A rental firm hires out fleets of drones for outdoor light shows at night. It needs a small quadcopter that carries a coloured lamp shining down at the audience, flies a stored show and keeps its place among hundreds of others. It carries no other payload.

Crews set the units out on grass or tarmac, often in a hurry and in the dark. Units stand in dew, land hard, get carried about by many hands and fly again the same evening after a pack change. A broken propeller must not take a unit out of the show. Show data normally arrive by radio, but a technician must also be able to load them without opening the unit.

| Need | Target or limit |
|---|---|
| Yearly volume | 5,000 |
| Square swept by the turning propellers | 500 mm at most |
| Height on the ground | 140 mm at most |
| Take-off mass | 1.3 kg at most |
| Hover on one charge | 18 min |
| Lamp | red, green, blue and white; at least 20 W electrical |
| Lamp duty | steady full white in air of 40 °C |
| Hard landing | flat drop of 100 mm onto hard ground, without damage |
| Position holding outdoors | within 0.1 m |
| Radio | two links on different bands |
| Manual stop | one pull by hand cuts all power |
| Chargers already owned | 14.8 V packs with XT60 plugs |
| Service access from outside | microSD card and USB Micro-B |
| Propeller change | 2 min with one hand tool |
| Moisture | dew and wet grass; no flying in rain |

## Design

**Eighteen minutes sets the pack and the propellers**

I take a four-cell pack of 4,900 mAh: 14.8 V × 4.9 Ah = 72.5 Wh. Against a power budget of 240 W that lasts 18.1 minutes, so nothing is spare. The pack weighs 403 g, and I aim at 1,006 g for the whole aircraft.

The propellers are 202 mm across, about 8 inches, on a 350 mm motor diagonal. They sweep a 450 mm square. Ideal hover power falls as the diameter grows, so 6-inch propellers would need a third more. Nine-inch ones would need about a tenth less, but the arms must then grow by 14 mm to clear the shell. The swept square becomes 496 mm, which leaves 4 mm under the limit. I stay with 8 inches.

**What each rotor needs**

With a tenth allowed for growth, each rotor lifts 1.1 × 9.81 / 4 = 2.7 N. I reckon on 0.045 N·m at 6,700 rpm for that. The bought outrunner turns 950 rpm per volt, which is 0.010 N·m per ampere, so hover takes about 4.5 A. Full thrust of 8.7 N needs 0.045 × 8.7 / 2.7 = 0.145 N·m, against the 0.15 N·m that 15 A gives. That gap is too narrow for a reckoned torque, so the thrust has to be measured. The motor's rated torque is 0.08 N·m, so full thrust is for bursts. The structure is sized for 9 N per motor.

The propeller sits straight on the bell; a reducer would add mass for nothing. Two 4 × 9 × 4 mm ball bearings, 8.7 mm from centre to centre, carry the shaft. The speed controller brakes the rotor and reads the idle phase, so there is neither brake nor encoder.

**A pack between the lamp and the sky**

The lamp must look down and the satellite antenna up. The pack goes between them, under the centre plates, and slides in from the rear onto a tray, where one strap holds it. On the roof it would shade the antenna. Its middle lies 19 mm behind the rotors' centre, which alone moves the centre of mass back by 403 × 19 / 1,006 = 7.6 mm. The antenna in the nose wins part of that back.

From the ground up come the diffuser at 14 mm, the lamp, the pack from 51 to 84 mm, the arms at 88.5 mm, three stacked boards and the roof at 125 mm.

**Arms that end in legs**

Legs under the tray's columns would stand 31 mm from the centre line. With the centre of mass at an estimated 80 mm, such a unit tips at 21°. Feet out at the motors stand 140 mm from the centre line and tip at 60°, and they keep out of the light. So each arm ends in a pair of side plates that pass under the motor and run on down as the leg. A ladder-shaped web and four spacers hold each pair together.

The arm is a flat bar, 18 × 4 mm. A tube would be stiffer for its mass, but would need a motor seat, a clamp and a leg joint at every corner. A flat bar takes the motor's screws directly and widens to 29 mm there. A pocket in its underside saves mass and shelters the motor leads.

The hard landing governs. I estimate 5 N/mm at each foot, so a 100 mm drop takes about 11 mm and puts 55 N on each foot. The arm is weakest beside the inner tabs that hold the side plates, 56 mm inboard of the foot, where drilled reliefs leave a section modulus of 14.7 mm³: 55 × 56 / 14.7 = 210 MPa. Aluminium 7075-T6 yields near 500 MPa. Phenolic laminate is far too limp here. Carbon laminate would be lighter, but I want metal around the two press-fitted dowels that set each arm's angle. An m6 dowel in a hole reamed 2.49 H7 always has 0.002 mm of interference or more.

The side plates and webs are loaded mainly along their length, so 1.5 mm phenolic laminate is enough: at a modulus of 7,000 MPa, a leg plate 12 mm wide buckles between spacers 55 mm apart at π² × 7,000 × 3.4 / 55² = 78 N, and the landing puts 28 N on each. The lower centre plate is 2 mm of the same; the upper one is 1 mm aluminium 6061-T6.

**Getting 20 W of lamp to stay cool**

Three four-colour LEDs of 8 W at 700 mA run at 650 mA: 24 × 650 / 700 = 22 W. About 15 W of that is heat. The sink's 13 fins, slanted at the rear end, have about 0.012 m² of surface. In still air, at 10 W/m²K, they would run 125 K above it. So a 40 mm blower draws air in beside the pack, through the fins, and blows it out under the tail. The duct is moulded into the tray's underside. I estimate 78 °C at the LED board in air of 40 °C; the channels shut down at 85 °C.

**Boards, aerials and wiring**

The power board carries the fuses, a low-voltage cut-off, four speed controllers and the main supplies. Above it lie the carrier board, with an RTK satellite receiver (holding within 0.1 m needs its ground corrections), 2.4 GHz and 915 MHz radios, card and USB, and then the flight controller on silicone dampers. The compass hangs under the satellite antenna, 35 mm ahead of the power board. The lamp feed passes 9 mm behind it, in paired wires whose fields largely cancel.

Three leads from each motor drop through a grommet, follow the arm's pocket and end in a keyed plug. The two aerial leads to the roof are long enough to lay the shell aside. The battery plug stands out of the rear wall, where a hand can find it.

**How the pieces are made at 5,000 a year**

That means 20,000 arms and 40,000 side plates. All plates are flat profiles, so they are routed from sheet. The roots of the tabs and the corners of the side plates' slots for the arm get drilled reliefs, because a round cutter leaves a radius that would hold the plates off each other. Spacers are turned from round bar and the shell posts sawn from hexagon bar.

The shell and diffuser are moulded in white polycarbonate, 1.2 mm thick, with draft. The tray, antenna bracket and propellers are moulded in 30 per cent glass-filled nylon. Propellers need two moulds, one for each hand. The heat sink is a sawn extrusion. Motors, blower, pack, antennas, connectors and fasteners are bought.

**Assembly and repair**

Each corner is built first: arm, motor, side plates, web. The four corners drop onto the lower plate by their dowels, the upper plate closes over them, and bolts from below clamp the sandwich. Boards and antenna go on from above; the tray with its lamp, then the diffuser, from below; then shell, propellers and pack.

A propeller comes off with one M5 nut. An arm is slower: its dowels pass through both plates, so the upper plate must lift with its boards.

**Check against the brief**

- Volume, 5,000: met by the processes chosen.
- Swept square: met, 450 mm.
- Height: met, 125.2 mm over the label.
- Mass: to be weighed. The aim is 1,006 g, but the pieces add up to an estimated 1.15 kg, mostly through aluminium and mouldings, and the larger pack may take all that is left.
- Hover time: missed by these sums. There is no reserve, and the extra mass counts against it. The pack must grow within the 150 g left under the mass limit, which the pull handle and the fixed grip share, and if that falls short the nine-inch propellers must come too; its size has to be worked out from the measured hover power, and its mass will narrow the gaps in the hard landing.
- Lamp: met, four colours and 22 W. Steady full white at 40 °C: to be tested, with an estimated 7 K in hand.
- Hard landing: to be tested. The diffuser keeps about 3 of its 14 mm. The front blades clear the shell by just under 3 mm at rest and may come within a few tenths in the drop. This is the tightest place in the design.
- Position holding: to be tested, with the compass beside a live lamp feed.
- Two radio links: met, 2.4 GHz and 915 MHz.
- Manual stop: missed. The battery plug cuts all power, but not safely. It sits below and between the rear rotors, so crews should stop the motors by radio first; if the radio is dead, a hand must go in beside turning blades. The plug needs a stiff pull handle, and the lower plate a fixed grip beside it for the same hand to push against, because an XT60 can hold harder than the feet grip the ground. Both must stay below the blades and end behind their sweep, which reaches 141 mm past the plug. How to fix them so that neither can bend into the blades, and what they weigh, has to be worked out, and a test must show that the plug lets go without dragging the unit along.
- Chargers: met, by a four-cell 14.8 V pack with an XT60 plug.
- Card and USB: met, through a 14.5 × 14 mm window under a film that peels back.
- Propeller change: to be tested; one nut, but the two hands must not be mixed up.
- Dew: to be tested. The boards are varnished; only their sockets, the LEDs, the barometer and the LED board's back stay bare. The diffuser has four drain holes. An open service window would let dew run onto the card and the USB socket, so a self-adhesive film covers it and laps 4 mm onto the shell all round. It needs renewing when it no longer sticks.

Two more weak spots stay open. The feet are bare laminate edges and will wear on tarmac; how fast has to be measured before release, to settle whether they need caps. The power board can't hold full thrust steadily; how long it can must be worked out from its heating, and the flight controller must cut the thrust back before then.

One more has its remedy in the design. Without a low-voltage cut-off, a pack left plugged in would be ruined, and it might catch fire when someone charges it again. So two transistors of 1 mΩ, side by side behind the main fuse, disconnect the pack at 12 V, which is 3 V a cell. At full thrust they lose 63² × 0.0005 = 2 W. They open only after 10 s with no rotor driven, so never in flight, and stay open until the plug is pulled. What still flows, 0.05 mA at most, takes 36 mAh a month. A bench test with a falling supply must show that they open on the ground and hold while a rotor is driven.

I haven't yet drawn the larger pack, the pull handle or the fixed grip into the model that follows. All three hold up its release: the last two guard people, and the pack sets the tray's mould.

design.py (build123d, millimetres) builds the pieces and their assembly, and ends with product, the parts list, where each made piece names the folder of its shop programs. Its other words: bodies: what moves as one, the first standing still; joins: how the copies of a body hold; joints: a tree, each at 0 in the pose drawn; cables: drawn only; order: each copy with the way it comes from, and how far; show: about six seconds of the product at work; in_place: wound, tied or threaded where it sits; yearly: how many are made in a year; spec: the ratings, loads, sizes and flows of such a product; drives: what moves each axis; balances: it walks, flies, swims or balances. Part 1 of 2:

FILE: design.py
"""Light show quadcopter: x forward toward the satellite antenna, y to the left, z up from the leg tips."""

import math

from build123d import *


UP, DOWN = (Align.CENTER, Align.CENTER, Align.MIN), (Align.CENTER, Align.CENTER, Align.MAX)
CORNERS = [(1, 1), (-1, 1), (-1, -1), (1, -1)]
M3_CLEAR, M3_MOULDED, TAPPING_CLEAR, TAPPING_PILOT, PILOT_DEPTH = 3.2, 3.6, 2.6, 1.75, 7.4

# Rotors: the bearing of the arm, the hand (1 is anticlockwise from above) and the angle of the blades.
ROTOR_R = 175
ROTORS = {"front right": (315, 1, 3), "rear left": (135, 1, 34), "front left": (45, -1, -52), "rear right": (225, -1, -19)}
BEARINGS = [bearing for bearing, _, _ in ROTORS.values()]

# Arm: x runs outward from the middle of the aircraft.
ARM_Z, ARM_T, ARM_W, ARM_END = 88.5, 4, 18, 202
ARM_TOP = ARM_Z + ARM_T
ARM_ROOT, ROOT_HALF, ROOT_TAPER = 33, 5, 54  # it narrows between the centre plates
ARM_SKIN, ARM_RIM, POCKET_CORNER = 1.5, 2.5, 3.2  # a pocket in its underside saves mass and shelters the motor's leads
POCKET_FROM, POCKET_HALF, POCKET_FULL = 91, 3.4, 135  # it widens as the bending falls
PIN_D, PIN_L, PIN_RADII, PIN_IN_ARM, PIN_IN_LOWER, PIN_IN_UPPER = 2.5, 8, (36.5, 54), 2.49, 2.55, 2.6  # two dowels clock each arm
PAD_HALF, PAD_FLAT, PAD_LONG = 14.5, 7.5, 13
TABS = [(142, 149), (194, ARM_END)]
TAB_HALF = 11.5
RELIEF_D, RELIEF_SHIFT = 2.2, 0.65  # a drilled relief in each corner where two plates cross
ARM_RELIEFS = [(x, side * (ARM_W / 2 + RELIEF_SHIFT)) for x in (TABS[0][0] - RELIEF_SHIFT, TABS[0][1] + RELIEF_SHIFT, TABS[1][0] - RELIEF_SHIFT) for side in (1, -1)]
LEAD_SLOT_X, LEAD_SLOT_L, LEAD_SLOT_W, GROMMET_WALL, GROMMET_LIP = 152, 20, 8.5, 1, 0.8  # the motor's plug passes through
MOTOR_RELIEF = 8
WRAP_FROM, WRAP_TO, WRAP_T = 101, 130, 0.3
POST_XY = 43
HEX_FLATS, HEX_CORNERS, POST_L = 5.5, 6.4, 28.5
ARM_BOLT_XY = 30
POSTS, ARM_BOLTS = ([(xy * a, xy * b) for a, b in CORNERS] for xy in (POST_XY, ARM_BOLT_XY))
POST_R, ARM_BOLT_R = POST_XY * math.sqrt(2), ARM_BOLT_XY * math.sqrt(2)
LEAD_CLIP_R, LEAD_ASIDE, LEAD_CLIP, LEAD_CLIP_T = 74, 5.5, (8, 9), 0.8  # holds the motor's leads flat and clear of the bolts

# Side plate: corners (x along the arm, z, radius). It cradles the motor and runs on down as the leg.
SIDE_T, SLOT_PLAY = 1.5, 0.15
SIDE_OUTLINE = [(132, 98, 3), (141, 72.5, 3), (188.5, 58, 3), (191.5, 0, 4.5), (203.5, 0, 4.5), (211, 108, 4), (190.5, 108, 4), (190, 75.5, 4), (155.5, 80.5, 4), (151, 101, 4), (135.5, 101.5, 3)]
SLOT_RELIEFS = [(x + sx * (RELIEF_SHIFT - SLOT_PLAY), z + sz * (RELIEF_SHIFT - SLOT_PLAY)) for tab in TABS for x, sx in zip(tab, (1, -1)) for z, sz in ((ARM_Z, 1), (ARM_TOP, -1))]
SPACERS = [(204, 102), (186.5, 67), (195.5, 13), (137.5, 95.5)]
SPACER_D, SPACER_L = 5, ARM_W - 0.08  # a little short, so that the side plates pinch the arm and the web
TAP_DEPTH, TAP_DRILL, DRILL_DEPTH, EDGE_BREAK = 6.5, 2.5, 8.5, 0.3

# Leg web: a ladder between the side plates, along their outer edge; x runs up it from its foot.
WEB_FOOT, WEB_LEAN, WEB_L, WEB_T = (201.5, 18), 4, 65, 1.5
WEB_TABS, WEB_TAB_L = (23.5, 57.5), 8
WEB_WINDOWS, WEB_WINDOW_W = [(12, 13), (41.5, 23)], 9  # middle and length
WEB_RELIEFS = [(x + end * (WEB_TAB_L / 2 + RELIEF_SHIFT), side * (ARM_W / 2 + RELIEF_SHIFT)) for x in WEB_TABS for end, side in CORNERS]

# Centre plates
LOWER_T, UPPER_T = 2, 1
LOWER_Z, UPPER_TOP = ARM_Z - LOWER_T, ARM_TOP + UPPER_T
TONGUE_R, TONGUE_HALF = 84, 10
TAIL_X, TAIL_HALF = -89, 23
UPPER_R, UPPER_HALF, UPPER_TAIL = 67.5, 23, -63
CLINCH_HOLE = 4.2
PLUG_WINDOW = (33, 9.5)
FEED_SLOT_X, FEED_SLOT = 60.5, (5.5, 20)  # the lamp feed's plug passes through
KEY_HOLE = 7  # a key reaches each stack bolt's head
LIGHTENING = [(0, 0, 18, 18), (-48, 0, 28, 42), (42, 0, 20, 36), (75, 0, 16, 16)]  # x, y, length and width

ROOT_R = 0.5  # where a boss or a wall rises from a moulding

# Shell: the corners of the roof, from the nose round the left side.
HEIGHT, SHELL_WALL, SHELL_DRAFT, SHELL_CORNER, SHELL_EDGE = 125, 1.2, 4, 5, 2
SHELL_ROOF = [(89, 23), (56.5, 42), (43, 55.5), (24, 42), (-24, 42), (-42, 55.5), (-65, 32.5)]
WELL_D, WELL_DEPTH = 6.2, 1.8
CUP_D = 8.8
NOTCH_PLAY, PLUG_NOTCH_W, PLUG_NOTCH_Z = 0.4, 20, 101
WINDOW_X, WINDOW_Z, WINDOW_W, WINDOW_H = -8.5, 110, 14.5, 14
COVER_LAP, COVER_R = 4, 3  # a self-adhesive film keeps dew out of the window and peels back
LABEL, LABEL_R, LABEL_T = (56, 47), 5, 0.2
DIMPLE_D, DIMPLE_DEPTH, DIMPLE_SLOPE = 9, 0.7, 25  # the sprue's stub lies sunk in it, under the label

# Diffuser: the corners of its crease, and how far each side stands in at the rim and at the bottom.
TUB_CREASE = [(68, 32), (45, 43.5), (-42, 43.5), (-59, 33.5)]
TUB_RIM_Z, TUB_CREASE_Z, TUB_WALL, TUB_EDGE = LOWER_Z - 0.2, 42, 1.2, 3
TUB_BOTTOM_Z = 14
TUB_AT_RIM = [-1.5, -1.2, -4, -6, -4, -1.2, -1.5, -1.5]
TUB_AT_BOTTOM = [25, 22, 25.5, 24, 25.5, 22, 25, 24]
TUB_MOUTH_W, TUB_MOUTH_Z = 69, 47
TUB_MOUTH_X, TUB_MOUTH_FLARE = -55.5, 30  # from there its sides flare, so that the slanted walls end blunt
TUB_OUTLET_Z = 32
TUB_SEAT_Z, TUB_SEAT_T, TUB_WELL_D, TUB_COLLAR = 42, 1.5, 5.6, 1.5
TUB_RIB_X, TUB_RIB_Y, TUB_RIB_T, TUB_NOTCH_W = 21, 40, 1, 3  # each rib ends in a peg that bears in a notch of the lower plate
LEAD_NOTCH_W, LEAD_NOTCH_Z = 22, 82
DRAIN_D, DRAINS = 3, (66, 28)

# Battery and its bay
PACK_REAR, PACK_L, PACK_W, PACK_H, PACK_Z, PACK_EDGE = -90, 142, 45, 33, 51, 3
FOAM_T, FOAM = 3, (36, 16)
BAY_FLOOR, BAY_PLAY, BAY_WALL, BAY_DRAFT = 1.5, 0.8, 1.8, 0.6
SKID_Y, SKID_W, SKID_H = 16, 1.5, 1  # the pack lies on two skids, with air between it and the lamp's duct
BAY_TOP = PACK_Z - SKID_H
BAY_Z = BAY_TOP - BAY_FLOOR
BAY_REAR, BAY_STOP = -55, PACK_REAR + PACK_L + FOAM_T
BAY_FLANGE = (-60.5, 33.5)
FLANGE_SLOT_AT, FLANGE_SLOT, FLANGE_SLOT_TURN = (-72, 26.7), (7, 1.6), 20
BAY_RAIL, BAY_STOP_H, BOSS_D = 7, 22, 5
COLUMNS = [(49 * a, 31 * b) for a, b in CORNERS]  # they hang from the lower plate and carry the diffuser
COLUMN_D, COLUMN_BORE, TIE_W, INSERT_D, INSERT_L = 7, 3.6, 3.2, 4, 5
PEG_D, PEG_HOLE, PEGS = 2, 2.5, [(x, math.copysign(25.5, y)) for x, y in COLUMNS[::2]]
STRAP_X, STRAP_W, STRAP_T, STRAP_SEAMS = -64.5, 13, 1, 4

# Motor: a 2308 outrunner, z from its mounting face.
BELL_D, BELL_Z, BELL_RIM, SEAT_Z, SEAT_D, STUD_L = 27.5, 4.5, 14.2, 18, 11, 14
BASE_D, BASE_T = 25, 4
MOTOR_HOLES = [(span / 2 * math.cos(math.radians(a)), span / 2 * math.sin(math.radians(a))) for span, a in ((16, 45), (19, 135), (16, 225), (19, 315))]  # M3 on a 16 x 19 cross
STATOR_D, STATOR_Z, STATOR_H, TEETH, TOOTH_W, YOKE_D = 23, 6.2, 8, 12, 1.7, 12.6
MAGNETS, MAGNET_T, MAGNET_GAP, AIR_GAP = 14, 1, 2, 0.25  # the bell's steel wall carries their flux
SHAFT_D, BEARING_D, BEARING_W, BEARING_Z, TUBE_D = 4, 9, 4, (1.9, 10.6), 10.6
CLIP_Z, CLIP_T, CLIP_GROOVE = 0.9, 0.6, 3.2

# Propeller, 8 x 6.5 inch: rows of radius, leading edge, trailing edge, blade angle, height of the middle and thickness.
HUB_D, HUB_H, HUB_BORE = 13.5, 7, 5.05
BLADE = [(4.5, 4.4, -4.4, 12, 3.4, 3.6), (10, 6.4, -6.4, 20, 4.4, 3.4), (17, 8.2, -7.8, 28, 6, 2.9), (27, 9.3, -9.1, 30, 7.2, 2.4), (40, 9.7, -9.3, 27, 7.5, 2.1), (53, 9.3, -8.4, 25, 7.4, 1.9),
         (66, 8.4, -7.1, 22, 7.2, 1.7), (79, 7.1, -5.5, 19, 6.8, 1.5), (90, 5.6, -3.4, 16, 6.4, 1.3), (97, 3.9, -1.9, 14, 6.1, 1.2), (101, 1.6, -1, 13, 6, 1)]
CAMBER = 0.035
TAIL_WALL, TAIL_TAPER, TAIL_LAND = 0.9, 0.5, 0.4  # the blade keeps a wall that fills until it tapers to its trailing edge

# Board stack
STACK = [(15.25 * a, 15.25 * b) for a, b in CORNERS]  # 30.5 mm flight controller pattern
TAIL_POSTS = [(-58, 16), (-58, -16)]
LOW_SPACER, HIGH_SPACER, NUT_H = 6, 8, 2.4
POWER_T, BOARD_T, LED_T = 1.6, 1.2, 1
POWER_Z = UPPER_TOP + LOW_SPACER
CARRIER_Z = POWER_Z + POWER_T + HIGH_SPACER
DAMPER_D, DAMPER_NECK, DAMPER_H = 6.4, 4.6, 4.8  # its lock nut squeezes it from 5.6
DAMPER_Z = CARRIER_Z + BOARD_T + NUT_H
FLIGHT_Z = DAMPER_Z + (DAMPER_H - BOARD_T) / 2
POWER_OUTLINE = [(35, 29), (27, 37), (-27, 37), (-41, 23), (-63, 23)]
CARRIER_OUTLINE = [(30, 33), (22, 41), (-22, 41), (-30, 33)]
FLIGHT_OUTLINE = [(20, 20), (-20, 20)]
BOARD_CORNER = 2

# Lamp. Air enters beside the pack, passes the driver, is drawn rearward through the ducted fins and is blown out under the tail.
FAN_X, FAN_Z, FAN_S, FAN_T, FAN_WALL, FAN_EAR = -37, 32.5, 40, 10, 1, 4.5
FAN_INLET_D, FAN_OUTLET_W, FAN_SCROLL_D, FAN_WHEEL_D, FAN_HUB, FAN_BLADES = 28, 27, 36, 32, 17, 19
FAN_HOLES = [(17.5 * a, 17.5 * b) for a, b in CORNERS]  # 35 mm pattern of a 40 mm blower
LAMP_X, SINK_L, SINK_W, SINK_Z, SINK_BASE, SINK_BEVEL = 4.5, 42, 48, 34, 2, 30
FINS, FIN_T, FIN_H, FIN_PITCH = 13, 1, 12, 2.8
SINK_SCREWS = [(15.5 * a, 21 * b) for a, b in CORNERS]
DUCT_HALF, DUCT_WALL, DUCT_PLAY, DUCT_ROOT_R = 18.7, 1.5, 0.3, 0.7
THERMAL, THERMAL_T, THERMAL_HOLE, PAD_R = (SINK_L, SINK_W + 3), 0.5, 3, 3
LED_Z = SINK_Z - THERMAL_T - LED_T
LED_OUTLINE = [(SINK_L / 2, SINK_W / 2 + 0.5), (-SINK_L / 2, SINK_W / 2 + 0.5)]
LED_RING, LED_D, LED_LENS, LED_H = 11, 8, 5, 2.4
LED_ANGLES, LED_SPAN, LED_PITCH, LED_LEAD = (60, 180, 300), 9, 1.6, (3.5, 0.8)
DRIVER_Z = 41.5
DRIVER_OUTLINE = [(55, 24), (26, 24)]
DRIVER_SCREWS = [(30, 20), (30, -14), (51, 20)]

# Antennas
ANTENNA_X, ANTENNA_D = 65, 43
ANTENNA_Z, ANTENNA_H, ANTENNA_LEAD = 110.5, 12, 210
DECK_T, DECK_RIM, LEG_D = 1.5, 1.2, 5.4
BRACKET_LEGS = [(9 * a, 15 * b) for a, b in CORNERS]
FILM, FILM_T, FILM_AT = (9, 26), 0.3, [(-53, 15), (-53, -15)]
WIFI_X, WIFI_Y, WIFI, WIFI_T, WIFI_H, WIFI_COAX = -19.5, -3.5, (18, 14.3), 0.8, 3.2, (-5.7, -4.1)  # ESP32-C3-WROOM-02U with its own U.FL socket

# Compass: it hangs under the antenna's deck in the nose, far from the motors' currents
COMPASS_OUTLINE, COMPASS_SCREWS, COMPASS_DROP = [(86, 10.5), (70, 10.5)], [(80, 7), (80, -7)], 6
COMPASS_Z = ANTENNA_Z - DECK_T - COMPASS_DROP - BOARD_T

# Plugs and sockets
PLUG_GRIP = 0.04  # how far a plug's contacts are sprung
XT60_W, XT60_H, XT60_PITCH, XT60_L, XT60_NOSE, XT60_MOUTH = 15.6, 8.1, 7.2, 16, 7.5, -68  # XT60
MR30_W, MR30_H, MR30_PITCH, MR30_L, MR30_NOSE, MR30_BODY = 13, 5.2, 3.5, 8, 5, 11  # MR30
XT60_PLUS_Y, XT60_MINUS_Y = -XT60_PITCH / 2, XT60_PITCH / 2  # minus lies at the cut-off corners
XT60_PINS, MR30_PINS = (XT60_PLUS_Y, XT60_MINUS_Y), (-MR30_PITCH, 0, MR30_PITCH)
XT60_GROOVE, MR30_GROOVE = (0.6, 10, 0.4), (0.6, 8, 0.4)
XT60_POST_X, XT60_HOLE, MR30_HOLE = XT60_MOUTH + 16.4, 2.7, 1.7  # their solder posts in the power board
MOTOR_SOCKETS = [(8.5 * math.copysign(1, math.cos(math.radians(a))), 33 * math.copysign(1, math.sin(math.radians(a)))) for a in BEARINGS]
GH_PITCH, GH_DEEP, GH_H, GH_BODY, GH_WIRE_Z = 1.25, 4.1, 4.25, 2.5, 2  # JST GH
# Each signal socket: its pins, the middle of its mouth, its bearing, and whether it hangs under its board
SIGNAL_SOCKETS = {
    "power to flight": (12, (-33.5, 0, POWER_Z + POWER_T), 180, False),
    "flight to power": (12, (-19, 0, FLIGHT_Z + BOARD_T), 180, False),
    "flight to carrier": (10, (19, 0, FLIGHT_Z + BOARD_T), 0, False),
    "carrier to flight": (10, (29, 0, CARRIER_Z + BOARD_T), 0, False),
    "carrier to compass": (4, (29, 15, CARRIER_Z + BOARD_T), 0, False),
    "compass to carrier": (4, (71, 0, COMPASS_Z + BOARD_T), 180, False),
    "power to lamp": (12, (34, 0, POWER_Z + POWER_T), 0, False),
    "lamp to power": (12, (54, 4.5, DRIVER_Z), 0, True),
    "lamp to LEDs": (10, (54, -14, DRIVER_Z), 0, True),
    "LEDs to lamp": (10, (LAMP_X + SINK_L / 2 - 1, 0, LED_Z), 0, True),
    "lamp to fan": (2, (30, -23, DRIVER_Z), -90, True),
}
SOCKET_NAMES = {12: "Twelve-pin", 10: "Ten-pin", 4: "Four-pin", 2: "Two-pin"}
COAX_SOCKETS = {"satellite": (26, -14, 0), "second link": (-26, 14, 180)}  # U.FL: x, y and bearing
COAX_Z, COAX_BARREL = 1.6, 4
USB_MOUTH_Y, CARD_END_Y = -41.5, -42  # the card ends 1 mm inside the window, clear of a USB plug's body; pressed, it springs out 4 mm
CARD, CARD_T, CARD_LIFT, CARD_OUT = (15, 11), 0.8, 0.45, 1.6  # microSD
CARD_SOCKET, CARD_ASIDE = (15.95, 13.85, 1.68), 0.425  # Hirose DM3AT, push-push
PHASE_D, SIGNAL_D, COAX_D, BATTERY_D = 1.8, 0.8, 1.1, 3.6


def both_sides(half):
    """An outline from its left half."""
    return [*half, *[(x, -y) for x, y in reversed(half)]]


def inset(corners, by):
    """An anticlockwise outline with each side moved inward: by one distance, or by one for each side."""
    count = len(corners)
    by = by if isinstance(by, list) else [by] * count
    sides = []
    for k, (x, y) in enumerate(corners):
        way = (Vector(*corners[(k + 1) % count]) - Vector(x, y)).normalized()
        sides.append((-way.Y, way.X, -way.Y * x + way.X * y + by[k]))
    return [((c * e - f * b) / (a * e - d * b), (a * f - d * c) / (a * e - d * b)) for (a, b, c), (d, e, f) in zip(sides[-1:] + sides[:-1], sides)]


def turned(x, y, bearing):
    a = math.radians(bearing)
    return x * math.cos(a) - y * math.sin(a), x * math.sin(a) + y * math.cos(a)


def rounded(corners, radius=None):
    """A face through corners (x, y) with one radius, or (x, y, radius)."""
    with BuildSketch(mode=Mode.PRIVATE) as sketch:
        Polygon(*[c[:2] for c in corners], align=None)
        for x, y, *own in corners:
            if r := own[0] if own else radius:
                fillet(sketch.vertices().sort_by_distance((x, y, 0))[0], r)
    return sketch.sketch


def drafted(corners, z, height, draft):
    """A wall on an anticlockwise outline at z, which narrows over its height; a negative height hangs down."""
    end = inset(corners, abs(height) * math.tan(math.radians(draft)))
    return Solid.make_loft([Wire.make_polygon([(x, y, level) for x, y in outline]) for outline, level in ((corners, z), (end, z + height))], ruled=True)


def oblong(xs, ys):
    """The anticlockwise corners between two x and two y."""
    (left, right), (near, far) = sorted(xs), sorted(ys)
    return [(left, near), (right, near), (right, far), (left, far)]


def tapered(d, height, at, draft=1):
    """A round pin or boss, d across at its root, that narrows over its height; a negative height points down."""
    plane = Plane(at, z_dir=(0, 0, math.copysign(1, height)))
    return Solid.make_cone(d / 2, d / 2 - abs(height) * math.tan(math.radians(draft)), abs(height), plane)


# ---------------------------------------------------------------- routed plates


def arm_profile():
    """The arm seen from above, before its corners are relieved."""
    half = ARM_W / 2
    (a, b), (c, d) = TABS
    side = [(d, TAB_HALF, 0.6), (c, TAB_HALF, 0.6), (c, half, 0), (ROTOR_R + PAD_LONG, half, 1.5), (ROTOR_R + PAD_FLAT, PAD_HALF, 2), (ROTOR_R - PAD_FLAT, PAD_HALF, 2),
            (ROTOR_R - PAD_LONG, half, 1.5), (b, half, 0), (b, TAB_HALF, 0.6), (a, TAB_HALF, 0.6), (a, half, 0), (ROOT_TAPER, half, 20), (ARM_ROOT, ROOT_HALF, 3)]
    with BuildSketch(mode=Mode.PRIVATE) as profile:
        add(rounded([*side, *[(x, -y, r) for x, y, r in reversed(side)]]))
        with Locations((LEAD_SLOT_X, 0)):
            SlotOverall(LEAD_SLOT_L, LEAD_SLOT_W, mode=Mode.SUBTRACT)
        with Locations((ROTOR_R, 0)):
            Circle(MOTOR_RELIEF / 2, mode=Mode.SUBTRACT)
        with Locations((POST_R, 0), (ARM_BOLT_R, 0), *[(ROTOR_R + x, y) for x, y in MOTOR_HOLES]):
            Circle(M3_CLEAR / 2, mode=Mode.SUBTRACT)
        with Locations(*[(r, 0) for r in PIN_RADII]):
            Circle(PIN_IN_ARM / 2, mode=Mode.SUBTRACT)  # reamed H7 under size: the press fit alone keeps the m6 dowel in
    return profile.sketch


def arm_pocket():
    half, pad, back = ARM_W / 2 - ARM_RIM, PAD_HALF - ARM_RIM, ARM_RIM * math.tan(math.radians(22.5))
    long, flat = PAD_LONG - back, PAD_FLAT - back
    side = [(ARM_END - ARM_RIM, half), (ROTOR_R + long, half), (ROTOR_R + flat, pad), (ROTOR_R - flat, pad), (ROTOR_R - long, half), (POCKET_FULL, half), (POCKET_FROM, POCKET_HALF)]
    return rounded(both_sides(side), POCKET_CORNER)


def make_arm():
    profile, pocket = arm_profile(), arm_pocket()
    with BuildPart() as arm:
        with BuildSketch():
            add(profile)
            with Locations(*ARM_RELIEFS):
                Circle(RELIEF_D / 2, mode=Mode.SUBTRACT)
        extrude(amount=ARM_T)
        extrude(pocket, amount=ARM_T - ARM_SKIN, dir=(0, 0, 1), mode=Mode.SUBTRACT)
    return arm.part


def side_profile():
    """The side plate, before the corners of its slots are relieved."""
    with BuildSketch(mode=Mode.PRIVATE) as profile:
        add(rounded(SIDE_OUTLINE))
        for a, b in TABS:
            with Locations(((a + b) / 2, ARM_Z + ARM_T / 2)):
                Rectangle(b - a + 2 * SLOT_PLAY, ARM_T + 2 * SLOT_PLAY, mode=Mode.SUBTRACT)
        with Locations(Pos(*WEB_FOOT) * Rot(0, 0, 90 - WEB_LEAN)), Locations(*[(x, 0) for x in WEB_TABS]):
            SlotCenterToCenter(WEB_TAB_L - 0.7, WEB_T + 2 * SLOT_PLAY, mode=Mode.SUBTRACT)  # the tab's corners bear on the round ends
        with Locations(*SPACERS):
            Circle(M3_CLEAR / 2, mode=Mode.SUBTRACT)
    return profile.sketch


def make_side_plate():
    profile = side_profile()
    with BuildPart() as plate:
        with BuildSketch():
            add(profile)
            with Locations(*SLOT_RELIEFS):
                Circle(RELIEF_D / 2, mode=Mode.SUBTRACT)
        extrude(amount=SIDE_T)
    return plate.part


def web_profile():
    """The leg web, before the corners of its tabs are relieved."""
    half, reach = ARM_W / 2, ARM_W / 2 + SIDE_T
    side = [(0, half, 2)]
    for x in WEB_TABS:
        a, b = x - WEB_TAB_L / 2, x + WEB_TAB_L / 2
        side += [(a, half, 0), (a, reach, 0.3), (b, reach, 0.3), (b, half, 0)]
    side.append((WEB_L, half, 0.6))
    with BuildSketch(mode=Mode.PRIVATE) as profile:
        add(rounded([*[(x, -y, r) for x, y, r in side], *reversed(side)]))
        for x, long in WEB_WINDOWS:
            with Locations((x, 0)):
                RectangleRounded(long, WEB_WINDOW_W, 3, mode=Mode.SUBTRACT)
    return profile.sketch


def make_leg_web():
    profile = web_profile()
    with BuildPart() as web:
        with BuildSketch():
            add(profile)
            with Locations(*WEB_RELIEFS):
                Circle(RELIEF_D / 2, mode=Mode.SUBTRACT)
        extrude(amount=WEB_T)
    return web.part


def shell_rim():
    return inset(both_sides(SHELL_ROOF), -(HEIGHT - LOWER_Z) * math.tan(math.radians(SHELL_DRAFT)))


def lower_plate_outline():
    """It closes the shell from below, and reaches out under each arm and over the battery."""
    waist, nose, tail = SHELL_ROOF[3][1], SHELL_ROOF[0], SHELL_ROOF[-1]
    tongue = lambda bearing, radius, side: turned(radius, side * TONGUE_HALF, bearing)
    root = waist * math.sqrt(2) - TONGUE_HALF
    half = [(*nose, 4), (*tongue(45, 69.5, -1), 1.5), (*tongue(45, TONGUE_R, -1), 3), (*tongue(45, TONGUE_R, 1), 3), (*tongue(45, root, 1), 3),
            (*tongue(135, root, -1), 3), (*tongue(135, TONGUE_R, -1), 3), (*tongue(135, TONGUE_R, 1), 3), (*tongue(135, 68, 1), 1.5), (tail[0] + 1, tail[1], 3), (TAIL_X, TAIL_HALF, 4)]
    return rounded([*half, *[(x, -y, r) for x, y, r in reversed(half)]])


def arm_pins():
    return [turned(r, 0, bearing) for bearing in BEARINGS for r in PIN_RADII]


def make_lower_plate():
    with BuildPart() as plate:
        with BuildSketch():
            add(lower_plate_outline())
            with GridLocations(1, 2 * abs(MOTOR_SOCKETS[0][1]), 1, 2):
                RectangleRounded(*PLUG_WINDOW, 2, mode=Mode.SUBTRACT)
            with Locations((FEED_SLOT_X, 0)):
                RectangleRounded(*FEED_SLOT, 1.5, mode=Mode.SUBTRACT)
            for x, y, long, wide in LIGHTENING:
                with Locations((x, y)):
                    RectangleRounded(long, wide, 5, mode=Mode.SUBTRACT)
            with Locations(*POSTS, *ARM_BOLTS):
                Circle(M3_CLEAR / 2, mode=Mode.SUBTRACT)
            with Locations(*arm_pins()):
                Circle(PIN_IN_LOWER / 2, mode=Mode.SUBTRACT)
            with Locations(*COLUMNS):
                Circle(M3_MOULDED / 2, mode=Mode.SUBTRACT)
            with Locations(*PEGS):
                Circle(PEG_HOLE / 2, mode=Mode.SUBTRACT)
            with Locations(*STACK):
                Circle(KEY_HOLE / 2, mode=Mode.SUBTRACT)
            with GridLocations(2 * TUB_RIB_X, 2 * (TUB_RIB_Y + 2 - 0.4), 2, 2):  # notches for the diffuser's pegs
                RectangleRounded(TUB_NOTCH_W, 4, 1.3, mode=Mode.SUBTRACT)
            with Locations(*[(ANTENNA_X + x, y) for x, y in BRACKET_LEGS]):
                Circle(TAPPING_CLEAR / 2, mode=Mode.SUBTRACT)
        extrude(amount=LOWER_T)
    return plate.part


def make_upper_plate():
    """A cross over the arms' roots, forked at the rear for the battery socket."""
    half_arm, fork = ARM_W / 2, XT60_W / 2 + 2
    root, on_arm = UPPER_HALF * math.sqrt(2) - half_arm, lambda bearing, radius, side: turned(radius, side * half_arm, bearing)
    half = [(*on_arm(45, root, -1), 3), (*on_arm(45, UPPER_R, -1), 6), (*on_arm(45, UPPER_R, 1), 6), (*on_arm(45, root, 1), 3), (*on_arm(135, root, -1), 3), (*on_arm(135, UPPER_R, -1), 6),
            (*on_arm(135, UPPER_R, 1), 6), (*on_arm(135, UPPER_HALF * math.sqrt(2) + half_arm, 1), 2), (UPPER_TAIL, UPPER_HALF, 4), (UPPER_TAIL, fork, 2), (-UPPER_HALF - 6, fork, 5)]
    with BuildPart() as plate:
        with BuildSketch():
            add(rounded([*half, *[(x, -y, r) for x, y, r in reversed(half)]]))
            with Locations(*ARM_BOLTS):
                Circle(CLINCH_HOLE / 2, mode=Mode.SUBTRACT)
            with Locations(*arm_pins()):
                Circle(PIN_IN_UPPER / 2, mode=Mode.SUBTRACT)
            with Locations(*POSTS, *STACK, *TAIL_POSTS):
                Circle(M3_CLEAR / 2, mode=Mode.SUBTRACT)
        extrude(amount=UPPER_T)
    return plate.part


# ---------------------------------------------------------------- turned pieces


def tapped_rod(d, length, flats=None):
    """A rod of round or hexagon bar, drilled and tapped M3 from both ends."""
    with BuildPart() as rod:
        Cylinder(d / 2, length, align=UP)
        chamfer(rod.edges().filter_by(GeomType.CIRCLE), EDGE_BREAK)
        if flats:
            with BuildSketch():
                RegularPolygon(flats / 2, 6, major_radius=False)
            extrude(amount=length, mode=Mode.INTERSECT)
        for end in (Plane.XY.offset(length), Plane(origin=(0, 0, 0), z_dir=(0, 0, -1))):
            with Locations(end):
                Cylinder(3 / 2, TAP_DEPTH, align=DOWN, mode=Mode.SUBTRACT)
                Cylinder(TAP_DRILL / 2, DRILL_DEPTH if length > 2 * DRILL_DEPTH + 3 else length / 2, align=DOWN, mode=Mode.SUBTRACT)
    return rod.part


def make_leg_spacer():
    return tapped_rod(SPACER_D, SPACER_L)


def make_shell_post():
    return tapped_rod(HEX_CORNERS, POST_L, HEX_FLATS)  # a spanner holds it while the arm bolt is tightened


# ---------------------------------------------------------------- mouldings


def circles_at(part, z, *diameters):
    """The round edges at the height z that are about one of those sizes."""
    return [edge for edge in part.edges().filter_by(GeomType.CIRCLE) if abs(edge.arc_center.Z - z) < 0.01 and any(abs(2 * edge.radius - d) < 0.1 for d in diameters)]


def shell_body(wall=0.0):
    """The shell's outer form, or with a wall the room inside it."""
    with BuildPart() as body:
        with BuildSketch(Plane.XY.offset(LOWER_Z)):
            add(rounded(shell_rim(), SHELL_CORNER))
            if wall:
                offset(amount=-wall)
        extrude(amount=HEIGHT - LOWER_Z - wall, taper=SHELL_DRAFT)
        fillet(body.edges().group_by(Axis.Z)[-1], SHELL_EDGE - wall)
    return body.part


def gate_dimple(z, d=DIMPLE_D):
    return tapered(d, -DIMPLE_DEPTH, (0, 0, z), 90 - DIMPLE_SLOPE)


def shell_wells():
    """The hollows in the roof: one for each screw's head, and one for the gate."""
    return [*[tapered(WELL_D + 0.2, -WELL_DEPTH, (x, y, HEIGHT), 3) for x, y in POSTS], gate_dimple(HEIGHT)]


def shell_window(reach=10):
    """The service window over the USB socket and the memory card, drafted outward."""
    with BuildPart() as window:
        with BuildSketch(Plane.XZ.offset(SHELL_ROOF[3][1] - 2)):
            with Locations((WINDOW_X, WINDOW_Z)):
                RectangleRounded(WINDOW_W, WINDOW_H, 1)
        extrude(amount=reach, taper=-1)
    return window.part


def make_shell():
    outside, room, wells, window = shell_body(), shell_body(SHELL_WALL), shell_wells(), shell_window()
    with BuildPart() as shell:
        add(outside)
        add(room, mode=Mode.SUBTRACT)
        for x, y in POSTS:  # a cup under each screw bears on its post
            add(tapered(CUP_D, UPPER_TOP + POST_L - HEIGHT + SHELL_WALL / 2, (x, y, HEIGHT - SHELL_WALL / 2), 3))
        fillet(circles_at(shell, HEIGHT - SHELL_WALL, CUP_D), ROOT_R)
        add(gate_dimple(HEIGHT - SHELL_WALL, DIMPLE_D + 2 * SHELL_WALL))  # the roof keeps its thickness under the gate
        add(wells, mode=Mode.SUBTRACT)
        with Locations(*[(x, y, HEIGHT) for x, y in POSTS]):
            Cylinder(M3_MOULDED / 2, 4, align=DOWN, mode=Mode.SUBTRACT)
        with BuildSketch(Plane.XY.offset(LOWER_Z)):  # notches for the arms
            with PolarLocations(TONGUE_R - 14, 4, 45):
                Rectangle(44, 2 * (TONGUE_HALF + NOTCH_PLAY) + 0.4)
        extrude(amount=ARM_TOP + NOTCH_PLAY - LOWER_Z, taper=2, mode=Mode.SUBTRACT)
        with BuildSketch(Plane.XY.offset(LOWER_Z)):  # relief for the lower plate's tail
            with Locations((SHELL_ROOF[-1][0] - 2, 0)):
                Rectangle(10, 2 * SHELL_ROOF[-1][1] + 3)
        extrude(amount=LOWER_T + NOTCH_PLAY, taper=2, mode=Mode.SUBTRACT)
        with BuildSketch(Plane.XY.offset(LOWER_Z)):  # notch for the battery socket
            with Locations((SHELL_ROOF[-1][0], 0)):
                Rectangle(12, PLUG_NOTCH_W + 1)
        extrude(amount=PLUG_NOTCH_Z - LOWER_Z, taper=2, mode=Mode.SUBTRACT)
        add(window, mode=Mode.SUBTRACT)
    return shell.part


def tub_body(wall=0.0):
    """The diffuser's outer form, or with a wall the room inside it."""
    crease, upper, lower = both_sides(TUB_CREASE), TUB_RIM_Z - TUB_CREASE_Z, TUB_CREASE_Z - TUB_BOTTOM_Z
    knee = wall / 3  # the inner crease lies above the outer one
    levels = [(TUB_BOTTOM_Z + wall, [d * (lower - wall) / lower + wall * math.hypot(d, lower) / lower for d in TUB_AT_BOTTOM]),
              (TUB_CREASE_Z + knee, wall), (TUB_RIM_Z, [d + wall for d in TUB_AT_RIM])]
    with BuildPart() as body:
        for z, by in levels:
            with BuildSketch(Plane.XY.offset(z)):
                Polygon(*inset(crease, by), align=None)
        loft(ruled=True)
        fillet([e for e in body.edges() if e.center().Z < TUB_RIM_Z - 1], TUB_EDGE - wall)
    return body.part


def tub_wells():
    deep = TUB_SEAT_Z - TUB_SEAT_T - TUB_BOTTOM_Z
    return [tapered(TUB_WELL_D + 2 * deep * math.tan(math.radians(1)), deep, (x, y, TUB_BOTTOM_Z)) for x, y in COLUMNS]


def tub_ribs():
    """They stiffen the two sides by which the aircraft is carried."""
    tall, wall = ARM_Z - 0.2 - TUB_BOTTOM_Z, TUB_CREASE[1][1] - TUB_AT_RIM[1]
    grow = tall * math.tan(math.radians(0.5))
    half = TUB_RIB_T / 2 + grow
    return [drafted(oblong((a * TUB_RIB_X - half, a * TUB_RIB_X + half), (b * (TUB_RIB_Y - grow), b * (wall + grow))), TUB_BOTTOM_Z, tall, 0.5) for a, b in CORNERS]


def lead_notches():
    """The motors' leads pass through the diffuser's rim under each arm."""
    with BuildPart() as notches:
        with BuildSketch(Plane.XY.offset(LEAD_NOTCH_Z)):
            with PolarLocations(POST_R, 4, 45):
                Rectangle(30, LEAD_NOTCH_W)
        extrude(amount=TUB_RIM_Z - LEAD_NOTCH_Z, taper=-10)
    return notches.part


def make_diffuser():
    outside, inside, wells, ribs, notches = tub_body(), tub_body(TUB_WALL), tub_wells(), tub_ribs(), lead_notches()
    tall, peg = TUB_SEAT_Z + TUB_COLLAR - TUB_BOTTOM_Z, ARM_Z - TUB_RIM_Z
    with BuildPart() as room:  # a tower stands in it over each screw
        add(inside)
        for x, y in COLUMNS:
            add(tapered(TUB_WELL_D + 2 * TUB_WALL + 2 * tall * math.tan(math.radians(1)), tall, (x, y, TUB_BOTTOM_Z)), mode=Mode.SUBTRACT)
            fillet(room.edges(Select.NEW), TUB_WALL / 2)
        add(ribs, mode=Mode.SUBTRACT)
        fillet([edge for edge in room.edges(Select.NEW) if edge.length > (TUB_RIM_Z - TUB_CREASE_Z) / 2], TUB_WALL / 2)  # the ribs' roots
    with BuildPart() as pegs:  # the ribs' ends, inside the shell's skirt
        add(drafted(oblong((-2 * TUB_RIB_X, 2 * TUB_RIB_X), (-TUB_RIB_Y - 3, TUB_RIB_Y + 3)), TUB_RIM_Z, peg, 10))
        add(Compound(ribs), mode=Mode.INTERSECT)
    with BuildPart() as tub:
        add(outside)
        add(room.part, mode=Mode.SUBTRACT)
        add(pegs.part)
        add(wells, mode=Mode.SUBTRACT)
        for x, y in COLUMNS:  # each tower's collar finds the foot of a column
            add(tapered(BOSS_D + 0.7, -TUB_COLLAR, (x, y, TUB_SEAT_Z + TUB_COLLAR), 10), mode=Mode.SUBTRACT)
        with Locations(*[(x, y, TUB_SEAT_Z) for x, y in COLUMNS]):
            Cylinder(TAPPING_CLEAR / 2, 2 * TUB_SEAT_T, align=DOWN, mode=Mode.SUBTRACT)
        with BuildSketch(Plane.XY.offset(TUB_MOUTH_Z)):  # the mouth that the pack and the cool air enter
            Polygon(*both_sides([(TUB_MOUTH_X - out, TUB_MOUTH_W / 2 + out * math.tan(math.radians(TUB_MOUTH_FLARE))) for out in (-5, 12)]), align=None)
        extrude(amount=TUB_RIM_Z - TUB_MOUTH_Z, taper=-1, mode=Mode.SUBTRACT)
        with BuildSketch(Plane.XY.offset(TUB_OUTLET_Z)):  # under it, the blower's way out
            with Locations((TUB_CREASE[-1][0] + 2, 0)):
                Rectangle(24, FAN_S + 1.5)
        extrude(amount=TUB_RIM_Z - TUB_OUTLET_Z, taper=-1, mode=Mode.SUBTRACT)
        add(notches, mode=Mode.SUBTRACT)
        with Locations((LAMP_X, 0, TUB_BOTTOM_Z)), GridLocations(*DRAINS, 2, 2):
            Cylinder(DRAIN_D / 2, TUB_WALL, align=UP, mode=Mode.SUBTRACT)
    return tub.part


def sink_legs():
    return [(LAMP_X + x, y) for x, y in SINK_SCREWS]


def lamp_duct():
    """Walls under the bay's floor, which lead the air along the fins and over the blower's inlet."""
    front, rear, outer = LAMP_X + SINK_L / 2, FAN_X - DUCT_HALF, DUCT_HALF + DUCT_WALL
    side = [(front, DUCT_HALF), (front, outer), (rear - DUCT_WALL, outer), (rear - DUCT_WALL, -outer), (front, -outer), (front, -DUCT_HALF), (rear, -DUCT_HALF), (rear, DUCT_HALF)]
    with BuildPart() as duct:
        add(drafted(side, BAY_Z, SINK_Z + SINK_BASE + DUCT_PLAY - BAY_Z, BAY_DRAFT))
        add(drafted(oblong((rear - FAN_S, FAN_X + FAN_S / 2 + 2 * DUCT_PLAY), (-FAN_S, FAN_S)), FAN_Z, FAN_T, 1), mode=Mode.SUBTRACT)
    return duct.part


def make_battery_bay():
    inner, high, column_x = PACK_W / 2 + BAY_PLAY, LOWER_Z - BAY_TOP, COLUMNS[0][0]
    outer, front, foot = inner + BAY_WALL, BAY_STOP + BAY_WALL, COLUMN_D + 2 * high * math.tan(math.radians(BAY_DRAFT))
    floor, duct = [(front, outer, 0), (BAY_REAR + 5, outer, 0), (*BAY_FLANGE, 1.5), (TAIL_X, TAIL_HALF, 4)], lamp_duct()
    with BuildPart() as walls:  # two sides and the front stop
        add(drafted([(front, -outer), (front, outer), (BAY_REAR, outer), (BAY_REAR, inner), (BAY_STOP, inner), (BAY_STOP, -inner), (BAY_REAR, -inner), (BAY_REAR, -outer)], BAY_TOP, high, BAY_DRAFT))
        with BuildSketch(Plane.XZ):  # only a low rail runs between the columns
            low, stop = PACK_Z + BAY_RAIL, PACK_Z + BAY_STOP_H
            Polygon((14 - column_x, low), (column_x - 14, low), (column_x - 4, LOWER_Z), (4 - column_x, LOWER_Z), align=None)
            Polygon((column_x + 3, LOWER_Z), (column_x + 4, stop), (front, stop), (front, LOWER_Z), align=None)
        extrude(amount=outer, both=True, mode=Mode.SUBTRACT)
    with BuildPart() as bay:
        with BuildSketch(Plane.XY.offset(BAY_Z)):
            add(rounded([*floor, *[(x, -y, r) for x, y, r in reversed(floor)]]))
            with Locations(*COLUMNS):  # ears
                Circle(foot / 2 + 0.5)
            with Locations(*[(x, math.copysign((abs(y) + inner) / 2, y)) for x, y in COLUMNS]):
                Rectangle(foot + 1, COLUMNS[0][1] - inner)
            with Locations((STRAP_X, 0)), GridLocations(1, PACK_W + STRAP_T, 1, 2):
                RectangleRounded(STRAP_W + 1, STRAP_T + 1, 0.6, mode=Mode.SUBTRACT)
            for side in (1, -1):
                with Locations((FLANGE_SLOT_AT[0], side * FLANGE_SLOT_AT[1])):
                    RectangleRounded(*FLANGE_SLOT, 0.5, rotation=side * FLANGE_SLOT_TURN, mode=Mode.SUBTRACT)
        extrude(amount=BAY_FLOOR)
        add(walls.part)
        on_floor = bay.edges().filter_by(GeomType.LINE).filter_by_position(Axis.Z, BAY_TOP - 0.01, BAY_TOP + 0.01)
        fillet([edge for edge in on_floor if abs(abs(edge.center().Y) - inner) < 0.01 or abs(edge.center().X - BAY_STOP) < 0.01], ROOT_R)
        add(duct)
        under_floor = bay.edges().filter_by(GeomType.LINE).filter_by_position(Axis.Z, BAY_Z - 0.01, BAY_Z + 0.01)
        fillet([edge for edge in under_floor if edge.length > 2 * DUCT_WALL and duct.distance_to(edge.center()) < 0.01], DUCT_ROOT_R)
        for y in (SKID_Y, -SKID_Y):
            add(drafted(oblong((TAIL_X + 2, BAY_STOP - FOAM_T), (y - SKID_W / 2, y + SKID_W / 2)), BAY_TOP, SKID_H, 10))
        for x, y in COLUMNS:  # hollow, each tied to its wall, with a seat for a threaded insert
            add(tapered(foot, high, (x, y, BAY_TOP), BAY_DRAFT))
            add(drafted(oblong((x - TIE_W / 2, x + TIE_W / 2), [math.copysign(v, y) for v in (inner + 0.5, abs(y))]), BAY_TOP, high, BAY_DRAFT))
            add(tapered(COLUMN_BORE, BAY_Z + BAY_FLOOR / 2 - LOWER_Z, (x, y, LOWER_Z), 0.5), mode=Mode.SUBTRACT)
            with Locations((x, y, LOWER_Z)):
                Cylinder(INSERT_D / 2, INSERT_L + 1, align=DOWN, mode=Mode.SUBTRACT)
        for x, y in PEGS:
            add(tapered(PEG_D, LOWER_T - 0.2, (x, y, LOWER_Z), 8))
        blind, through = BAY_TOP - 0.9, BAY_Z + BAY_FLOOR / 2  # no screw's tip can meet the pack
        for places, z, top in ((COLUMNS, TUB_SEAT_Z, through), (DRIVER_SCREWS, DRIVER_Z + BOARD_T, blind), ([(FAN_X + x, y) for x, y in FAN_HOLES], FAN_Z + FAN_T, blind)):
            for x, y in places:  # screw bosses
                add(tapered(BOSS_D, z - BAY_Z, (x, y, BAY_Z)))
                with Locations((x, y, z)):
                    Cylinder(TAPPING_PILOT / 2, top - z, align=UP, mode=Mode.SUBTRACT)
        for x, y in sink_legs():  # cored from above
            z = SINK_Z + SINK_BASE
            add(tapered(BOSS_D + 0.5, z - BAY_Z, (x, y, BAY_Z), BAY_DRAFT))
            add(tapered(2.6, z + PILOT_DEPTH - BAY_TOP, (x, y, BAY_TOP), BAY_DRAFT), mode=Mode.SUBTRACT)
            with Locations((x, y, z)):
                Cylinder(TAPPING_PILOT / 2, PILOT_DEPTH, align=UP, mode=Mode.SUBTRACT)
        fillet([edge for edge in circles_at(bay, BAY_Z, BOSS_D) if edge.is_closed], ROOT_R)
    return bay.part


def make_antenna_bracket():
    """A round table on four hollow legs, with two bosses for the compass; z from the lower plate."""
    deck = ANTENNA_Z - ARM_Z
    with BuildPart() as bracket:
        with Locations((0, 0, deck - DECK_T)):
            Cylinder(ANTENNA_D / 2 + 0.2 + DECK_RIM, DECK_T + DECK_RIM, align=UP)
        with Locations((0, 0, deck)):
            Cylinder(ANTENNA_D / 2 + 0.2, DECK_RIM, align=UP, mode=Mode.SUBTRACT)
            Cylinder(10, DECK_T, align=DOWN, mode=Mode.SUBTRACT)
        for x, y in BRACKET_LEGS:
            add(tapered(LEG_D + 0.4, DECK_T - deck, (x, y, deck - DECK_T), 0.6))
            add(tapered(3.2, 6 - deck, (x, y, deck), 0.6), mode=Mode.SUBTRACT)
            with Locations((x, y, 0)):
                Cylinder(TAPPING_PILOT / 2, 7, align=UP, mode=Mode.SUBTRACT)
        for x, y in COMPASS_SCREWS:
            add(tapered(BOSS_D, -COMPASS_DROP, (x - ANTENNA_X, y, deck - DECK_T)))
            with Locations((x - ANTENNA_X, y, deck - DECK_T - COMPASS_DROP)):
                Cylinder(TAPPING_PILOT / 2, COMPASS_DROP, align=UP, mode=Mode.SUBTRACT)
        fillet(circles_at(bracket, deck - DECK_T, LEG_D + 0.4, BOSS_D) + circles_at(bracket, deck, ANTENNA_D + 0.4), ROOT_R)
    return bracket.part


def blade_section(row, hand):
    """Points round a blade: from the trailing edge over the upper face, round the nose and back. Its thickness runs as in a four-digit NACA aerofoil."""
    r, lead, trail, angle, middle, thick = row
    points = []
    for k in range(-12, 13):
        s = (1 - math.cos(math.radians(14 * k))) / (1 - math.cos(math.radians(14 * 12)))
        y = lead + s * (trail - lead)
        half = 5 * (thick - 0.3 * TAIL_WALL) * (0.2969 * math.sqrt(s) - 0.126 * s - 0.3516 * s**2 + 0.2843 * s**3 - 0.1036 * s**4) + s * TAIL_WALL / 2
        half -= s * (TAIL_WALL - TAIL_LAND) / 2 * math.exp((trail - y) / TAIL_TAPER)
        z = middle + (y - (lead + trail) / 2) * math.tan(math.radians(angle)) + 4 * CAMBER * (lead - trail) * s * (1 - s)
        points.append(Vector(r, hand * y, z - math.copysign(half, k)))
    return points


def blade(hand):
    sections = []
    for row in BLADE:
        points = blade_section(row, hand)
        sections.append(Face(Wire([Edge.make_spline(points, parameters=list(range(len(points)))), Edge.make_line(points[-1], points[0])])))
    with BuildPart() as part:
        loft(sections)
    return part.part


def propeller(hand):
    one_blade = blade(hand)
    with BuildPart() as prop:
        with BuildSketch(Plane.XZ):
            Polygon((0, 0), (HUB_D / 2 - 0.3, 0), (HUB_D / 2, 2), (HUB_D / 2, HUB_H - 2), (HUB_D / 2 - 0.3, HUB_H), (0, HUB_H), align=None)
        revolve()
        with PolarLocations(0, 2):
            add(one_blade)
        Cylinder(HUB_BORE / 2, HUB_H, align=UP, mode=Mode.SUBTRACT)  # reamed for the motor's M5 stud
    return prop.part


def make_propeller_ccw():
    return propeller(1)


def make_propeller_cw():
    return propeller(-1)


# ---------------------------------------------------------------- extruded and die-cut pieces


def sink_section():
    """Corners (y, z) of the heat sink's extrusion."""
    corners = [(-SINK_W / 2, 0), (SINK_W / 2, 0), (SINK_W / 2, SINK_BASE)]
    for k in range(FINS):
        y = ((FINS - 1) / 2 - k) * FIN_PITCH
        corners += [(y + FIN_T / 2, SINK_BASE), (y + FIN_T / 2, SINK_BASE + FIN_H), (y - FIN_T / 2, SINK_BASE + FIN_H), (y - FIN_T / 2, SINK_BASE)]
    return [*corners, (-SINK_W / 2, SINK_BASE)]

def make_heat_sink():
    with BuildPart() as sink:
        with BuildSketch(Plane.YZ):
            Polygon(*sink_section(), align=None)
        extrude(amount=SINK_L / 2, both=True)
        split(bisect_by=Plane(Pos(-SINK_L / 2, 0, 0) * Rot(0, 90 + SINK_BEVEL, 0)))  # the air rises from the fins' slanted ends to the blower's inlet
        with Locations(*SINK_SCREWS):
            Cylinder(TAPPING_CLEAR / 2, SINK_BASE, align=UP, mode=Mode.SUBTRACT)
    return sink.part


def make_thermal_pad():
    with BuildPart() as pad:
        with BuildSketch():
            RectangleRounded(*THERMAL, PAD_R)
            with Locations(*SINK_SCREWS):
                Circle(THERMAL_HOLE / 2, mode=Mode.SUBTRACT)
        extrude(amount=THERMAL_T)
    return pad.part


def make_battery_pad():
    with BuildPart() as pad:
        with BuildSketch():
            RectangleRounded(*FOAM, PAD_R)
        extrude(amount=FOAM_T)
    return pad.part


def make_label():
    with BuildPart() as label:
        with BuildSketch():
            RectangleRounded(*LABEL, LABEL_R)
        extrude(amount=LABEL_T)
    return label.part


def make_window_cover():
    with BuildPart() as cover:
        with BuildSketch():
            RectangleRounded(WINDOW_W + 2 * COVER_LAP, WINDOW_H + 2 * COVER_LAP, COVER_R)
        extrude(amount=LABEL_T)
    return cover.part


# ---------------------------------------------------------------- bare circuit boards


def bare_board(outline, thickness, *holes):
    """holes: pairs of a diameter and its places."""
    with BuildPart() as board:
        with BuildSketch():
            add(rounded(both_sides(outline), BOARD_CORNER))
            for d, places in holes:
                with Locations(*places):
                    Circle(d / 2, mode=Mode.SUBTRACT)
        extrude(amount=thickness)
    return board.part


def make_power_board():
    return bare_board(POWER_OUTLINE, POWER_T, (M3_CLEAR, STACK + TAIL_POSTS), (XT60_HOLE, [(XT60_POST_X, y) for y in XT60_PINS]),
                      (MR30_HOLE, [(x + pin, y) for x, y in MOTOR_SOCKETS for pin in MR30_PINS]))


def make_carrier_board():
    return bare_board(CARRIER_OUTLINE, BOARD_T, (M3_CLEAR, STACK))


def make_flight_controller():
    return bare_board(FLIGHT_OUTLINE, BOARD_T, (DAMPER_NECK, STACK))


def make_compass_board():
    return bare_board(COMPASS_OUTLINE, BOARD_T, (TAPPING_CLEAR, COMPASS_SCREWS))


def make_lamp_driver():
    return bare_board(DRIVER_OUTLINE, BOARD_T, (TAPPING_CLEAR, DRIVER_SCREWS))


def make_led_board():
    return bare_board(LED_OUTLINE, LED_T, (TAPPING_CLEAR, SINK_SCREWS))


# ---------------------------------------------------------------- the bought motor


def ring(outer, inner, z, height):
    with BuildPart() as part:
        with BuildSketch(Plane.XY.offset(z)):
            Circle(outer / 2)
            Circle(inner / 2, mode=Mode.SUBTRACT)
        extrude(amount=height)
    return part.part


def make_motor_base():
    low, high = BEARING_Z
    with BuildPart() as base:
        with BuildSketch():
            Circle(BASE_D / 2)
            with PolarLocations(BASE_D / 2 - 0.5, 4):
                Circle(4.3, mode=Mode.SUBTRACT)
            with Locations(*MOTOR_HOLES):
                Circle(3 / 2, mode=Mode.SUBTRACT)
        extrude(amount=BASE_T)
        Cylinder(TUBE_D / 2, high + BEARING_W, align=UP)
        Cylinder(BEARING_D / 2 - 0.6, high, align=UP, mode=Mode.SUBTRACT)  # the step between the bearings
        Cylinder(BEARING_D / 2, low + BEARING_W, align=UP, mode=Mode.SUBTRACT)
        with Locations((0, 0, high)):
            Cylinder(BEARING_D / 2, BEARING_W, align=UP, mode=Mode.SUBTRACT)
    return base.part


def make_motor_stator():
    with BuildPart() as stator:
        with BuildSketch(Plane.XY.offset(STATOR_Z)):
            Circle(STATOR_D / 2)
            Circle(STATOR_D / 2 - 0.7, mode=Mode.SUBTRACT)
            with PolarLocations(STATOR_D / 2, TEETH, 180 / TEETH):
                Rectangle(3, 1.3, mode=Mode.SUBTRACT)
            with PolarLocations((STATOR_D + YOKE_D) / 4 - 0.3, TEETH):
                Rectangle((STATOR_D - YOKE_D) / 2, TOOTH_W)
            Circle(YOKE_D / 2)
            Circle(TUBE_D / 2, mode=Mode.SUBTRACT)
        extrude(amount=STATOR_H)
    return stator.part


def make_motor_winding():
    inner, outer, end_turns = YOKE_D / 2 + 0.2, STATOR_D / 2 - 1.1, 1.3
    with BuildPart() as coil:
        for r in (inner, outer):
            with BuildSketch(Plane.YZ.offset(r)):
                with Locations((0, STATOR_Z + STATOR_H / 2)):
                    RectangleRounded(2 * r * math.tan(math.pi / TEETH) - 0.4, STATOR_H + 2 * end_turns, 1.2)
        loft()
        with Locations((0, 0, STATOR_Z)):
            Box(STATOR_D, TOOTH_W, STATOR_H, align=UP, mode=Mode.SUBTRACT)
    with BuildPart() as winding:
        with PolarLocations(0, TEETH):
            add(coil.part)
        with Locations((-9.5, 0, 1)):  # the three lead ends
            Box(1, 3 * PHASE_D + 0.2, STATOR_Z - end_turns - 0.4, align=UP)
    return winding.part


def make_motor_bearing_outer():
    return ring(BEARING_D, 5.8, 0, BEARING_W)  # 684ZZ


def make_motor_bearing_inner():
    return ring(5.6, SHAFT_D, 0, BEARING_W)


def make_motor_bell():
    r, bore, boss = BELL_D / 2, STATOR_D / 2 + AIR_GAP + MAGNET_T, BEARING_Z[1] + BEARING_W
    with BuildPart() as bell:
        with BuildSketch(Plane.XZ):
            Polygon((bore, BELL_Z), (r, BELL_Z), (r, BELL_RIM), (r - 2.4, SEAT_Z - 1), (SEAT_D / 2, SEAT_Z - 0.6), (SEAT_D / 2, SEAT_Z), (SHAFT_D / 2, SEAT_Z), (SHAFT_D / 2, boss),
                    (2.8, boss), (2.8, boss + 0.4), (4.5, SEAT_Z - 2), (r - 3, SEAT_Z - 2), (bore, BELL_RIM - 0.6), align=None)
        revolve()
        with BuildSketch(Plane.XY.offset(boss)):  # air windows between six spokes
            with PolarLocations(8.7, 6):
                RectangleRounded(4.6, 5.6, 1.4)
        extrude(amount=SEAT_Z - boss, mode=Mode.SUBTRACT)
        with Locations((0, 0, SEAT_Z)), PolarLocations(SEAT_D / 2 - 0.6, 12):  # serrations that drive the propeller
            Box(2.4, 0.7, 0.3, align=DOWN, mode=Mode.SUBTRACT)
    return bell.part


def make_motor_magnets():
    face = STATOR_D / 2 + AIR_GAP
    with BuildPart() as magnets:
        with BuildSketch(Plane.XY.offset(STATOR_Z - 0.6)):
            Circle(face + MAGNET_T)
            Circle(face, mode=Mode.SUBTRACT)
            with PolarLocations(face, MAGNETS):
                Rectangle(4, MAGNET_GAP, mode=Mode.SUBTRACT)
        extrude(amount=STATOR_H)
    return magnets.part


def make_motor_shaft():
    with BuildPart() as shaft:
        with Locations((0, 0, 0.2)):
            Cylinder(SHAFT_D / 2, SEAT_Z - 0.2, align=UP)
        with Locations((0, 0, SEAT_Z)):
            Cylinder(5 / 2, STUD_L, align=UP)  # M5
        chamfer(shaft.edges().group_by(Axis.Z)[-1], 0.5)
        add(ring(SHAFT_D + 1, CLIP_GROOVE, CLIP_Z, CLIP_T), mode=Mode.SUBTRACT)
    return shaft.part


def make_motor_washer():
    return ring(5.6, SHAFT_D, CLIP_Z + CLIP_T, BEARING_Z[0] - CLIP_Z - CLIP_T)


def make_motor_clip():
    with BuildPart() as clip:
        add(ring(7, CLIP_GROOVE, CLIP_Z, CLIP_T))
        with Locations((2.5, 0, CLIP_Z)):
            Box(5, 2.7, CLIP_T, align=UP, mode=Mode.SUBTRACT)
    return clip.part


# ---------------------------------------------------------------- other bought units


def make_fan_frame():
    with BuildPart() as frame:  # it draws from above and blows toward -x
        with BuildSketch():
            RectangleRounded(FAN_S, FAN_S, 2.5)
            with Locations(*FAN_HOLES):
                Circle(TAPPING_CLEAR / 2, mode=Mode.SUBTRACT)
        extrude(amount=FAN_T)
        with Locations(*FAN_HOLES):  # the screws' heads lie under its ears
            Box(5.6, 5.6, FAN_T - FAN_EAR, align=UP, mode=Mode.SUBTRACT)
        with BuildSketch(Plane.XY.offset(FAN_WALL)):
            Circle(FAN_SCROLL_D / 2)
            Rectangle(FAN_S, FAN_OUTLET_W, align=(Align.MAX, Align.CENTER))
        extrude(amount=FAN_T - 2 * FAN_WALL, mode=Mode.SUBTRACT)
        with Locations((0, 0, FAN_T)):
            Cylinder(FAN_INLET_D / 2, FAN_WALL, align=DOWN, mode=Mode.SUBTRACT)
        Cylinder(2, 6, align=UP)  # bearing tube
    return frame.part


def make_fan_rotor():
    low, high = FAN_WALL + 0.5, FAN_T - 2 * FAN_WALL - 1
    with BuildPart() as rotor:
        with Locations((0, 0, low)):
            Cylinder(FAN_WHEEL_D / 2, 0.6, align=UP)
            Cylinder(FAN_HUB / 2, high - 1.5, align=UP)
            with PolarLocations(FAN_WHEEL_D / 2 - 2.3, FAN_BLADES):
                Box(4.4, 0.6, high, rotation=(0, 0, 30), align=UP)
        Cylinder(2.05, 6.05, align=UP, mode=Mode.SUBTRACT)
    return rotor.part


def make_battery_case():
    with BuildPart() as case:
        Box(PACK_L, PACK_W, PACK_H, align=(Align.MIN, Align.CENTER, Align.MIN))
        fillet(case.edges(), PACK_EDGE)
        with Locations((7, 0, 1.1)):  # room for the cells
            Box(PACK_L - 9, PACK_W - 3, PACK_H - 2.2, align=(Align.MIN, Align.CENTER, Align.MIN), mode=Mode.SUBTRACT)
        with BuildSketch(Plane.YZ):  # five-pin balance socket
            with Locations((0, 6.5)):
                RectangleRounded(14, 4.5, 1)
        extrude(amount=7, mode=Mode.SUBTRACT)
    return case.part


def make_battery_cells():
    pitch = (PACK_H - 2.2) / 4
    with BuildPart() as cells:  # four pouch cells, their tabs welded to a board at the rear
        with BuildSketch(Plane.YZ.offset(7)):
            with Locations((0, PACK_H / 2)), GridLocations(1, pitch, 1, 4):
                RectangleRounded(PACK_W - 3, pitch - 0.2, 2)
        extrude(amount=PACK_L - 9)
        with Locations((7, 0, PACK_H / 2)):
            Box(1.6, PACK_W - 3, PACK_H - 2.2, align=(Align.MIN, Align.CENTER, Align.CENTER))
    return cells.part


def make_battery_strap():
    high = PACK_Z + PACK_H - BAY_Z
    with BuildPart() as strap:
        with BuildSketch(Plane.YZ):
            for grow, mode in ((STRAP_T, Mode.ADD), (0, Mode.SUBTRACT)):
                w = PACK_W / 2 + grow
                add(rounded([(-w, -grow, 0.4 + grow), (w, -grow, 0.4 + grow), (w, high + grow, PACK_EDGE + grow), (-w, high + grow, PACK_EDGE + grow)]), mode=mode)
        extrude(amount=STRAP_W / 2, both=True)
        with BuildSketch(Plane.XZ.offset(PACK_W / 2 + STRAP_T)):  # the hook-and-loop end lies over it
            with Locations((0, high / 2)):
                RectangleRounded(STRAP_W - 3, high - 9, 2)
        extrude(amount=STRAP_T)
        with Locations((0, -PACK_W / 2 - 2 * STRAP_T, high / 2)), GridLocations(STRAP_SEAMS, 1, 2, 1):  # its seams
            Box(0.6, 0.6, high - 12, mode=Mode.SUBTRACT)
    return strap.part
